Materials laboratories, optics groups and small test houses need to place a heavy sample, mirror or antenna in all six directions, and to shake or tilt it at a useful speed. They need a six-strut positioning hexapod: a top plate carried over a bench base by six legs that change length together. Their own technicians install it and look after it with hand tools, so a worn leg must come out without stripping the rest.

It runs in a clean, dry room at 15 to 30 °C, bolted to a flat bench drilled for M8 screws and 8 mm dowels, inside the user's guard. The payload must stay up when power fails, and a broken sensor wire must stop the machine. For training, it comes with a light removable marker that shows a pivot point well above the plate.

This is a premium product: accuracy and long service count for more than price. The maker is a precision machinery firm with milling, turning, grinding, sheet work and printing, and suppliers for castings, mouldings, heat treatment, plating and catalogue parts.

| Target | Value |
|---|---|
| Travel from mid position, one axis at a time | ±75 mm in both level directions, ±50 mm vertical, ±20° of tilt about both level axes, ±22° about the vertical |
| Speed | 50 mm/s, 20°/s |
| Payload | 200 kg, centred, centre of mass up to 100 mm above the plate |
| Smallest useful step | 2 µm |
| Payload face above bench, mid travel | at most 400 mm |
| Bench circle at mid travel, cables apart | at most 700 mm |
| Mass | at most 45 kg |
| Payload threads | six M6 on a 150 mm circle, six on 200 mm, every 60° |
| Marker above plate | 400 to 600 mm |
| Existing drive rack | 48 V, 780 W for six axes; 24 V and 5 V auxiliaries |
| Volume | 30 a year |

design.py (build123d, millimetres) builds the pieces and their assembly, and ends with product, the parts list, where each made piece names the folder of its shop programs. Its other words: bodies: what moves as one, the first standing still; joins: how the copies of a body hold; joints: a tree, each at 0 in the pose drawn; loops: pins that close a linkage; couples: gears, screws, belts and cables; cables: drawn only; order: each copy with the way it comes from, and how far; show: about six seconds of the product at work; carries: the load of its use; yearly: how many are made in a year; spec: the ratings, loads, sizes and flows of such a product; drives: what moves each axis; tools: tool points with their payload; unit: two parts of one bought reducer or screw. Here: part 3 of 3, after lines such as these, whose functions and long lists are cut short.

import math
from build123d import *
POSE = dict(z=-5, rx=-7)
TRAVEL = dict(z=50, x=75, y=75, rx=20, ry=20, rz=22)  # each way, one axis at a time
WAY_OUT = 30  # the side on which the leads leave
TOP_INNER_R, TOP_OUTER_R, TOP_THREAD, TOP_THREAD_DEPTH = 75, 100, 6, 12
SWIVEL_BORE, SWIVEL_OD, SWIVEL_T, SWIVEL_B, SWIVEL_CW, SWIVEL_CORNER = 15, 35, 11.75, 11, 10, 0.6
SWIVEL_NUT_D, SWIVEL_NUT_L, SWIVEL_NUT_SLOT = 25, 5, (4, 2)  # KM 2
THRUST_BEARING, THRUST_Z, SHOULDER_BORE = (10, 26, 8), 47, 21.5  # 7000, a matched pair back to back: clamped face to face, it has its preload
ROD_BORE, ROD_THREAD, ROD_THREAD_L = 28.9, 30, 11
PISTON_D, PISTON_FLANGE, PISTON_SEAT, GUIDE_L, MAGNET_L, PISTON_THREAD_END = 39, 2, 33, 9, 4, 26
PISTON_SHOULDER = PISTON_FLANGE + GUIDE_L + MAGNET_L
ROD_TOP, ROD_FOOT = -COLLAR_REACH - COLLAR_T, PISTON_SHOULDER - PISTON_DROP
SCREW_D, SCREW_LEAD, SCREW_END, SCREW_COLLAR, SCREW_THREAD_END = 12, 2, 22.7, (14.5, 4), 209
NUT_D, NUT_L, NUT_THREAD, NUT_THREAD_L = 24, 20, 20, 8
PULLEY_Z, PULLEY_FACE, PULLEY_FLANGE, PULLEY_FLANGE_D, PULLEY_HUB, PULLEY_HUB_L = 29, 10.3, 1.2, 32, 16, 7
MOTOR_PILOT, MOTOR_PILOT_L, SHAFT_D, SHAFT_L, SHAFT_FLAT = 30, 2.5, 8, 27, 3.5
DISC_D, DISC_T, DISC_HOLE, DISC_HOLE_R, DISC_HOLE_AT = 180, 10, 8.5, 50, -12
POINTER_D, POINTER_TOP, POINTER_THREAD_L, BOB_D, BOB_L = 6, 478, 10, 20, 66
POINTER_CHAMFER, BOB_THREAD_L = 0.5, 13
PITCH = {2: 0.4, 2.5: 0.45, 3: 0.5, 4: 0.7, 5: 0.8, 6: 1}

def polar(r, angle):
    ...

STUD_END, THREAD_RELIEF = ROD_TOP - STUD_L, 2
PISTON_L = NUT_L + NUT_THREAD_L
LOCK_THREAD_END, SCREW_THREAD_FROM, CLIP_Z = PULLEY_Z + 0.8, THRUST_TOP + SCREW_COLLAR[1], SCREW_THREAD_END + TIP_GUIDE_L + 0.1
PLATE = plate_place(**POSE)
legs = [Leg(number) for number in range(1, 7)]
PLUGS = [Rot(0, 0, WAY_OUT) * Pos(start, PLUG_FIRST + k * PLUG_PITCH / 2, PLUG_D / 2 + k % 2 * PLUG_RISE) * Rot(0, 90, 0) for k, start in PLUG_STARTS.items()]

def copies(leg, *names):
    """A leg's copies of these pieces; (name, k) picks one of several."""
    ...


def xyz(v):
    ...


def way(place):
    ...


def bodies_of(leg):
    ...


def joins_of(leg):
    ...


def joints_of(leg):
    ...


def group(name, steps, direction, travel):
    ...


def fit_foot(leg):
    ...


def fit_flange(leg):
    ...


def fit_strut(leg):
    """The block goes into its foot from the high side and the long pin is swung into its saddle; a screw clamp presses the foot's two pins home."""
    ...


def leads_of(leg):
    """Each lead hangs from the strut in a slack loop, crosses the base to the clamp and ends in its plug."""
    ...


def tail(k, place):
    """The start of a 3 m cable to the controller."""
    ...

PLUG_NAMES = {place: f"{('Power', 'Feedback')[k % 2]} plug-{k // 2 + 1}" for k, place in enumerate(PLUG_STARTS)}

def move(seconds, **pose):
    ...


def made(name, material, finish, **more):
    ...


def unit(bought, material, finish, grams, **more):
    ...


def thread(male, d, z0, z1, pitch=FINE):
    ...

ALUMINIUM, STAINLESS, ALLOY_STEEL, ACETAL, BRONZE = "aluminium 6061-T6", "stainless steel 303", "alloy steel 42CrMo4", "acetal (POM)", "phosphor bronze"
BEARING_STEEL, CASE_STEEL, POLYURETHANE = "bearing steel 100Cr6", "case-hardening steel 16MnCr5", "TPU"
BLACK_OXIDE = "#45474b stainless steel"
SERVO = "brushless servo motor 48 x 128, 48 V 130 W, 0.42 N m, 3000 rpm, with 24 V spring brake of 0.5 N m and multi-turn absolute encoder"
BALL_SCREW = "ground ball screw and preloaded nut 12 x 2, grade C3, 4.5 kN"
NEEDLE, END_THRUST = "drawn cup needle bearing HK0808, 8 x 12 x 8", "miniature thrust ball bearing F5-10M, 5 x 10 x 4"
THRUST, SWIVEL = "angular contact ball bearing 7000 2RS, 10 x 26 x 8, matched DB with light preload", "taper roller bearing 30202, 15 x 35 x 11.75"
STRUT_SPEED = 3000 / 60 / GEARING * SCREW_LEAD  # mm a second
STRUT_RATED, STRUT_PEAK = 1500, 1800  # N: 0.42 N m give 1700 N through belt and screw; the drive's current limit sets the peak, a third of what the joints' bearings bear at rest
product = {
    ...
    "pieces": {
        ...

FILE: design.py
        **made("Head cap", ALLOY_STEEL, "nickel"),
        **made("Swivel spacer", STAINLESS, "stainless steel"),
        **made("Swivel shield", STAINLESS, BLACK_OXIDE),
        **made("Housing", ALUMINIUM, "aluminium"),
        **made("Belt cover", "aluminium 5052-H32", "aluminium"),
        **made("Nut bar", "stainless steel 304", "stainless steel"),
        **made("Retainer", STAINLESS, "stainless steel"),
        **made("Spacer", STAINLESS, "stainless steel"),
        **made("Tube", ALUMINIUM, "aluminium"),
        **made("Nose bush", BRONZE, "bronze"),
        **made("Stop ring", POLYURETHANE, "yellow rubber"),
        **made("Buffer", POLYURETHANE, "yellow rubber"),
        **made("Rod", STAINLESS, "polished stainless steel", threads=[thread(False, ROD_THREAD, ROD_FOOT, ROD_FOOT + ROD_THREAD_L), thread(False, ROD_THREAD, ROD_TOP - ROD_THREAD_L, ROD_TOP)]),
        **made("Piston", "aluminium 7075-T6", "aluminium", threads=[thread(True, ROD_THREAD, PISTON_SHOULDER + THREAD_RELIEF, PISTON_THREAD_END), thread(False, NUT_THREAD, NUT_L, PISTON_L)]),
        **made("Guide ring", ACETAL, "white plastic"),
        **made("Tip guide", ACETAL, "white plastic"),
        **made("Sensor board", "FR4", "green"),
        **made("Sensor hood", "PA12", "light grey plastic"),
        **made("Cable clamp", ALUMINIUM, "black anodised aluminium"),
        **made("Clamp liner", "rubber EPDM", "black rubber"),
        **made("Payload disc", ALUMINIUM, "aluminium", threads=[thread(False, POINTER_D, 0, DISC_T)]),
        **made("Pointer rod", "steel C45", "blackened steel", threads=[thread(True, POINTER_D, z, z + POINTER_THREAD_L) for z in (0, POINTER_TOP)]),
        **made("Pointer tip", ALUMINIUM, "aluminium", threads=[thread(False, POINTER_D, 0, BOB_THREAD_L)]),
        **{name: {"bought": size, "finish": "stainless steel"} for name, size in {
            "Foot screw": "ISO4762 M5x16", "Cap screw": "ISO4762 M2x6", "Hood screw": "ISO7380 M2.5x8", "Fork screw": "ISO4762 M4x40", "Motor screw": "ISO4762 M4x20", "Cover screw": "ISO7380 M3x8",
            "Retainer screw": "ISO4762 M3x10", "Nose screw": "ISO4762 M3x4", "Flange screw": "ISO7380 M5x12", "Clamp screw": "ISO4762 M5x25", "Disc screw": "ISO4762 M6x20", "Set screw": "ISO4026 M3x4",
            "Head screw": "ISO4762 M3x10", "Lock nut": "ISO4035 M10x1", "Foot dowel": "ISO2338 4x12", "Tube dowel": "ISO2338 3x10"}.items()},
        "Trunnion nut": unit("slotted lock nut KM 2, M15x1, DIN 981", "steel C45", "bright steel", 10, threads=[thread(False, SWIVEL_BORE, 0, SWIVEL_NUT_L)]),
        "Needle cup": unit(NEEDLE, "case-hardened sheet steel", "bright steel", 1.49),
        "Needles": unit(NEEDLE, "bearing steel 100Cr6 needles in a steel cage", "bright steel", 1.22),
        "End bearing inner": unit(END_THRUST, BEARING_STEEL, "ground steel", 0.55),
        "End bearing outer": unit(END_THRUST, BEARING_STEEL, "ground steel", 0.8),
        "Thrust bearing inner": unit(THRUST, "bearing steel", "bright steel", 6),
        "Thrust bearing outer": unit(THRUST, "bearing steel", "bright steel", 13),
        "Swivel bearing inner": unit(SWIVEL, "bearing steel 100Cr6 ring and rollers, pressed steel cage", "ground steel", 34),
        "Swivel bearing outer": unit(SWIVEL, BEARING_STEEL, "ground steel", 16),
        "Ball screw": unit(BALL_SCREW, "bearing steel", "bright steel", 145, threads=[thread(True, SCREW_D, SCREW_THREAD_FROM, SCREW_THREAD_END, SCREW_LEAD), thread(True, THRUST_BEARING[0], SCREW_END, LOCK_THREAD_END)]),
        "Ball nut": unit(BALL_SCREW, "bearing steel", "grey steel", 62, threads=[thread(False, SCREW_D, 2, PISTON_L, SCREW_LEAD), thread(True, NUT_THREAD, NUT_L + 1.5, PISTON_L)]),
        "Pulley key": unit("parallel key DIN6885 A 3 x 3 x 10, steel C45", "steel C45", "bright steel", 0.66),
        "Circlip": unit("shaft circlip DIN 471 8 x 0.8, groove 7.6 x 0.9", "spring steel", "blackened spring steel", 0.235, flexible=True),
        "Belt": unit("timing belt round-tooth 3 mm, 9 wide, endless, 195 long, 65 teeth", "rubber", "black rubber", 4, flexible=True),
        "Screw pulley": unit("timing pulley HTD 3M, 30 teeth, 9 mm belt, flanged, bore 10, keyway", "aluminium 7075", "aluminium", 18),
        "Motor pulley": unit("timing pulley HTD 3M, 20 teeth, 9 mm belt, no flanges, bore 8", "aluminium 7075", "aluminium", 9, threads=[
            {"male": False, "d": 3, "pitch": PITCH[3], "from": [*polar(SHAFT_D / 2, turn), -PULLEY_HUB_L / 2], "to": [*polar(PULLEY_HUB / 2, turn), -PULLEY_HUB_L / 2]} for turn in (0, 90)]),
        "Motor body": unit(SERVO, "aluminium", "black paint", 170),
        "Motor stator": unit(SERVO, "laminated silicon steel and copper", "copper", 215),
        "Motor brake": unit(SERVO, "aluminium and steel", "black paint", 170),
        "Motor encoder": unit(SERVO, "aluminium", "black paint", 90),
        "Motor rotor": unit(SERVO, "steel with neodymium magnets", "bright steel", 140),
        "Motor gland": unit(SERVO, "brass", "nickel", 6),
        "Ring magnet": unit("ring magnet 39 x 33 x 4, radially magnetised with north outside, plastic-bonded neodymium", "bonded neodymium", "dark grey plastic", 8),
        "Wiper": unit("rod wiper 36 x 42 x 4, metal-cased polyurethane", "rubber", "light grey rubber", 3),
        "Window plug": unit("oblong blanking plug 8 x 24, NBR", "rubber NBR", "dark grey rubber", 1.1),

        "Sensor socket": unit("JST GH socket BM04B-GHS-TBT with its plug, 4 pins, 50 V 1 A", "nylon and tinned brass", "white plastic", 0.4),
        "Cable tie": unit("cable tie 2.5 x 100, nylon, 80 N", "pa66", "natural white nylon", 0.3, flexible=True),
        "Power plug": unit("M23 power plug and coupling, 6 pins, 630 V 20 A", "nickel-plated zinc", "nickel", 150),
        "Feedback plug": unit("M23 signal plug and coupling, 17 pins, 125 V 7 A", "nickel-plated zinc", "nickel", 150),
    },
    "bodies": {
        "frame": ["Base-1"],
        **{name: parts for leg in legs for name, parts in bodies_of(leg).items()},
        "platform": ["Top plate-1", "Payload disc-1", "Disc screw-1", "Disc screw-2", "Disc screw-3", "Pointer rod-1", "Pointer tip-1", *[name for leg in legs for name in copies(leg, "Flange", "Flange screw", "Swivel bearing outer")]],
    },
    "joins": [*[join for leg in legs for join in joins_of(leg)], *[[name, PLUG_NAMES[place + k], "rests"] for place, name in PLUG_NAMES.items() if place % 2 for k in (-1, 1)]],
    "joints": [joint for leg in legs for joint in joints_of(leg)],
    "loops": [{"between": [f"trunnion {leg.number}", "platform"], "at": xyz((seat * Pos(0, 0, SWIVEL_CW / 2)).position), "axis": xyz(leg.normal)}
              for leg in legs[1:] for seat in leg.swivel],  # each swivel is one hinge, listed at both of its bearings
    # The rod is not keyed: its twist turns the nut and changes the length by under 0.2, which the controller corrects and the couple leaves out
    "couples": [couple for leg in legs for couple in (
        {"follows": f"screw {leg.number}", "drive": f"strut {leg.number}.slide", "ratio": -360 / SCREW_LEAD, "between": copies(leg, "Ball screw", "Ball nut"), "unit": True},
        {"follows": f"motor {leg.number}", "drive": f"screw {leg.number}", "between": copies(leg, "Motor pulley", "Screw pulley"), "belt": copies(leg, "Belt")[0]})],
    "drives": [{"joint": f"strut {leg.number}.slide", "by": copies(leg, "Motor stator", "Motor rotor"), "rated": STRUT_RATED, "peak": STRUT_PEAK, "speed": round(STRUT_SPEED), "brake": True} for leg in legs],
    "tools": [{"on": "Top plate-1", "at": xyz(PLATE.position), "payload_kg": 200}],
    # The controller is a rack of its own (110 to 240 V, Ethernet); each leg hangs on it by one power plug and one feedback plug.
    # The rack holds the fuses; no mains reaches the hexapod.
    # 48 V link, 6 x 3.1 A rated, limited to 3.3 A: one three-phase drive for each motor, through the power plug and the first gland (4 x 0.34 mm2, one of them earth, and a shield).
    # 24 V, 6 x 0.3 A: one brake output for each motor, two more cores of the same lead. Without current the brake holds 0.5 N m; the payload turns the motor with up to 0.15 over the travel.
    # 5 V, 6 x 0.2 A: the absolute encoder, through the feedback plug and the second gland, to its drive's encoder input.
    # 5 V, 6 x 12 mA: the two Hall switches of the sensor board, through the thin lead and the feedback plug, to its drive's limit inputs.
    # They pull low between the limits and let go at one; the pull-ups are in the drive, so that a broken core or a pulled plug reads as a limit.
    # The two-channel stop button is on the rack: it cuts the 48 V link and the brake outputs, and leaves the 5 V on. Any limit trips all six drives.
    "cables": [*[cable for leg in legs for cable in leads_of(leg)], *[tail(k, place) for k, place in enumerate(PLUGS)]],
    "order": [
        {"put": ["Base-1"]},
        *[step for leg in legs for step in fit_foot(leg)],
        # A stand through the base's opening holds the top plate while the struts go in, one at a time
        *group("platform", [{"put": ["Top plate-1"]}, *[step for leg in legs for step in fit_flange(leg)]], (0, 0, 1), 60),
        *[step for leg in legs for step in fit_strut(leg)],
        # The leads are laid into the lower liners with their slack, and the upper ones close over them
        *[{"put": names, "path": [[0, 0, 28], [*polar(140, WAY_OUT), 0]]} for names in (["Clamp liner-1", "Clamp liner-2"], ["Clamp liner-3", "Clamp liner-4"], ["Cable clamp-1"], ["Clamp screw-1", "Clamp screw-2", "Clamp screw-3"])],
        *[{"put": names, "from": xyz(way(PLATE)), "travel": 25} for names in (["Payload disc-1"], ["Disc screw-1", "Disc screw-2", "Disc screw-3"], ["Pointer rod-1"], ["Pointer tip-1"])],
        *[{"put": [name for place, name in PLUG_NAMES.items() if place % 2 == layer], "from": [0, 0, 1], "travel": 10} for layer in (0, 1)],
    ],
    "show": [move(0.9, z=TRAVEL["z"]), move(1.3, z=-TRAVEL["z"]), move(1.3, x=TRAVEL["x"]), *[move(1, **{axis: TRAVEL[axis]}) for axis in ("y", "rx", "ry", "rz")], move(0.7, **POSE)],
    "carries": [{"on": ["Top plate-1"], "newtons": 2000}],
    "spec": {"grams": 34000 + 800 + 12 * 150, "volts": 48, "watts": 780,
             "mates": [["Top plate-1", f"PCD {2 * TOP_INNER_R}"], ["Top plate-1", f"PCD {2 * TOP_OUTER_R}"]]},
}
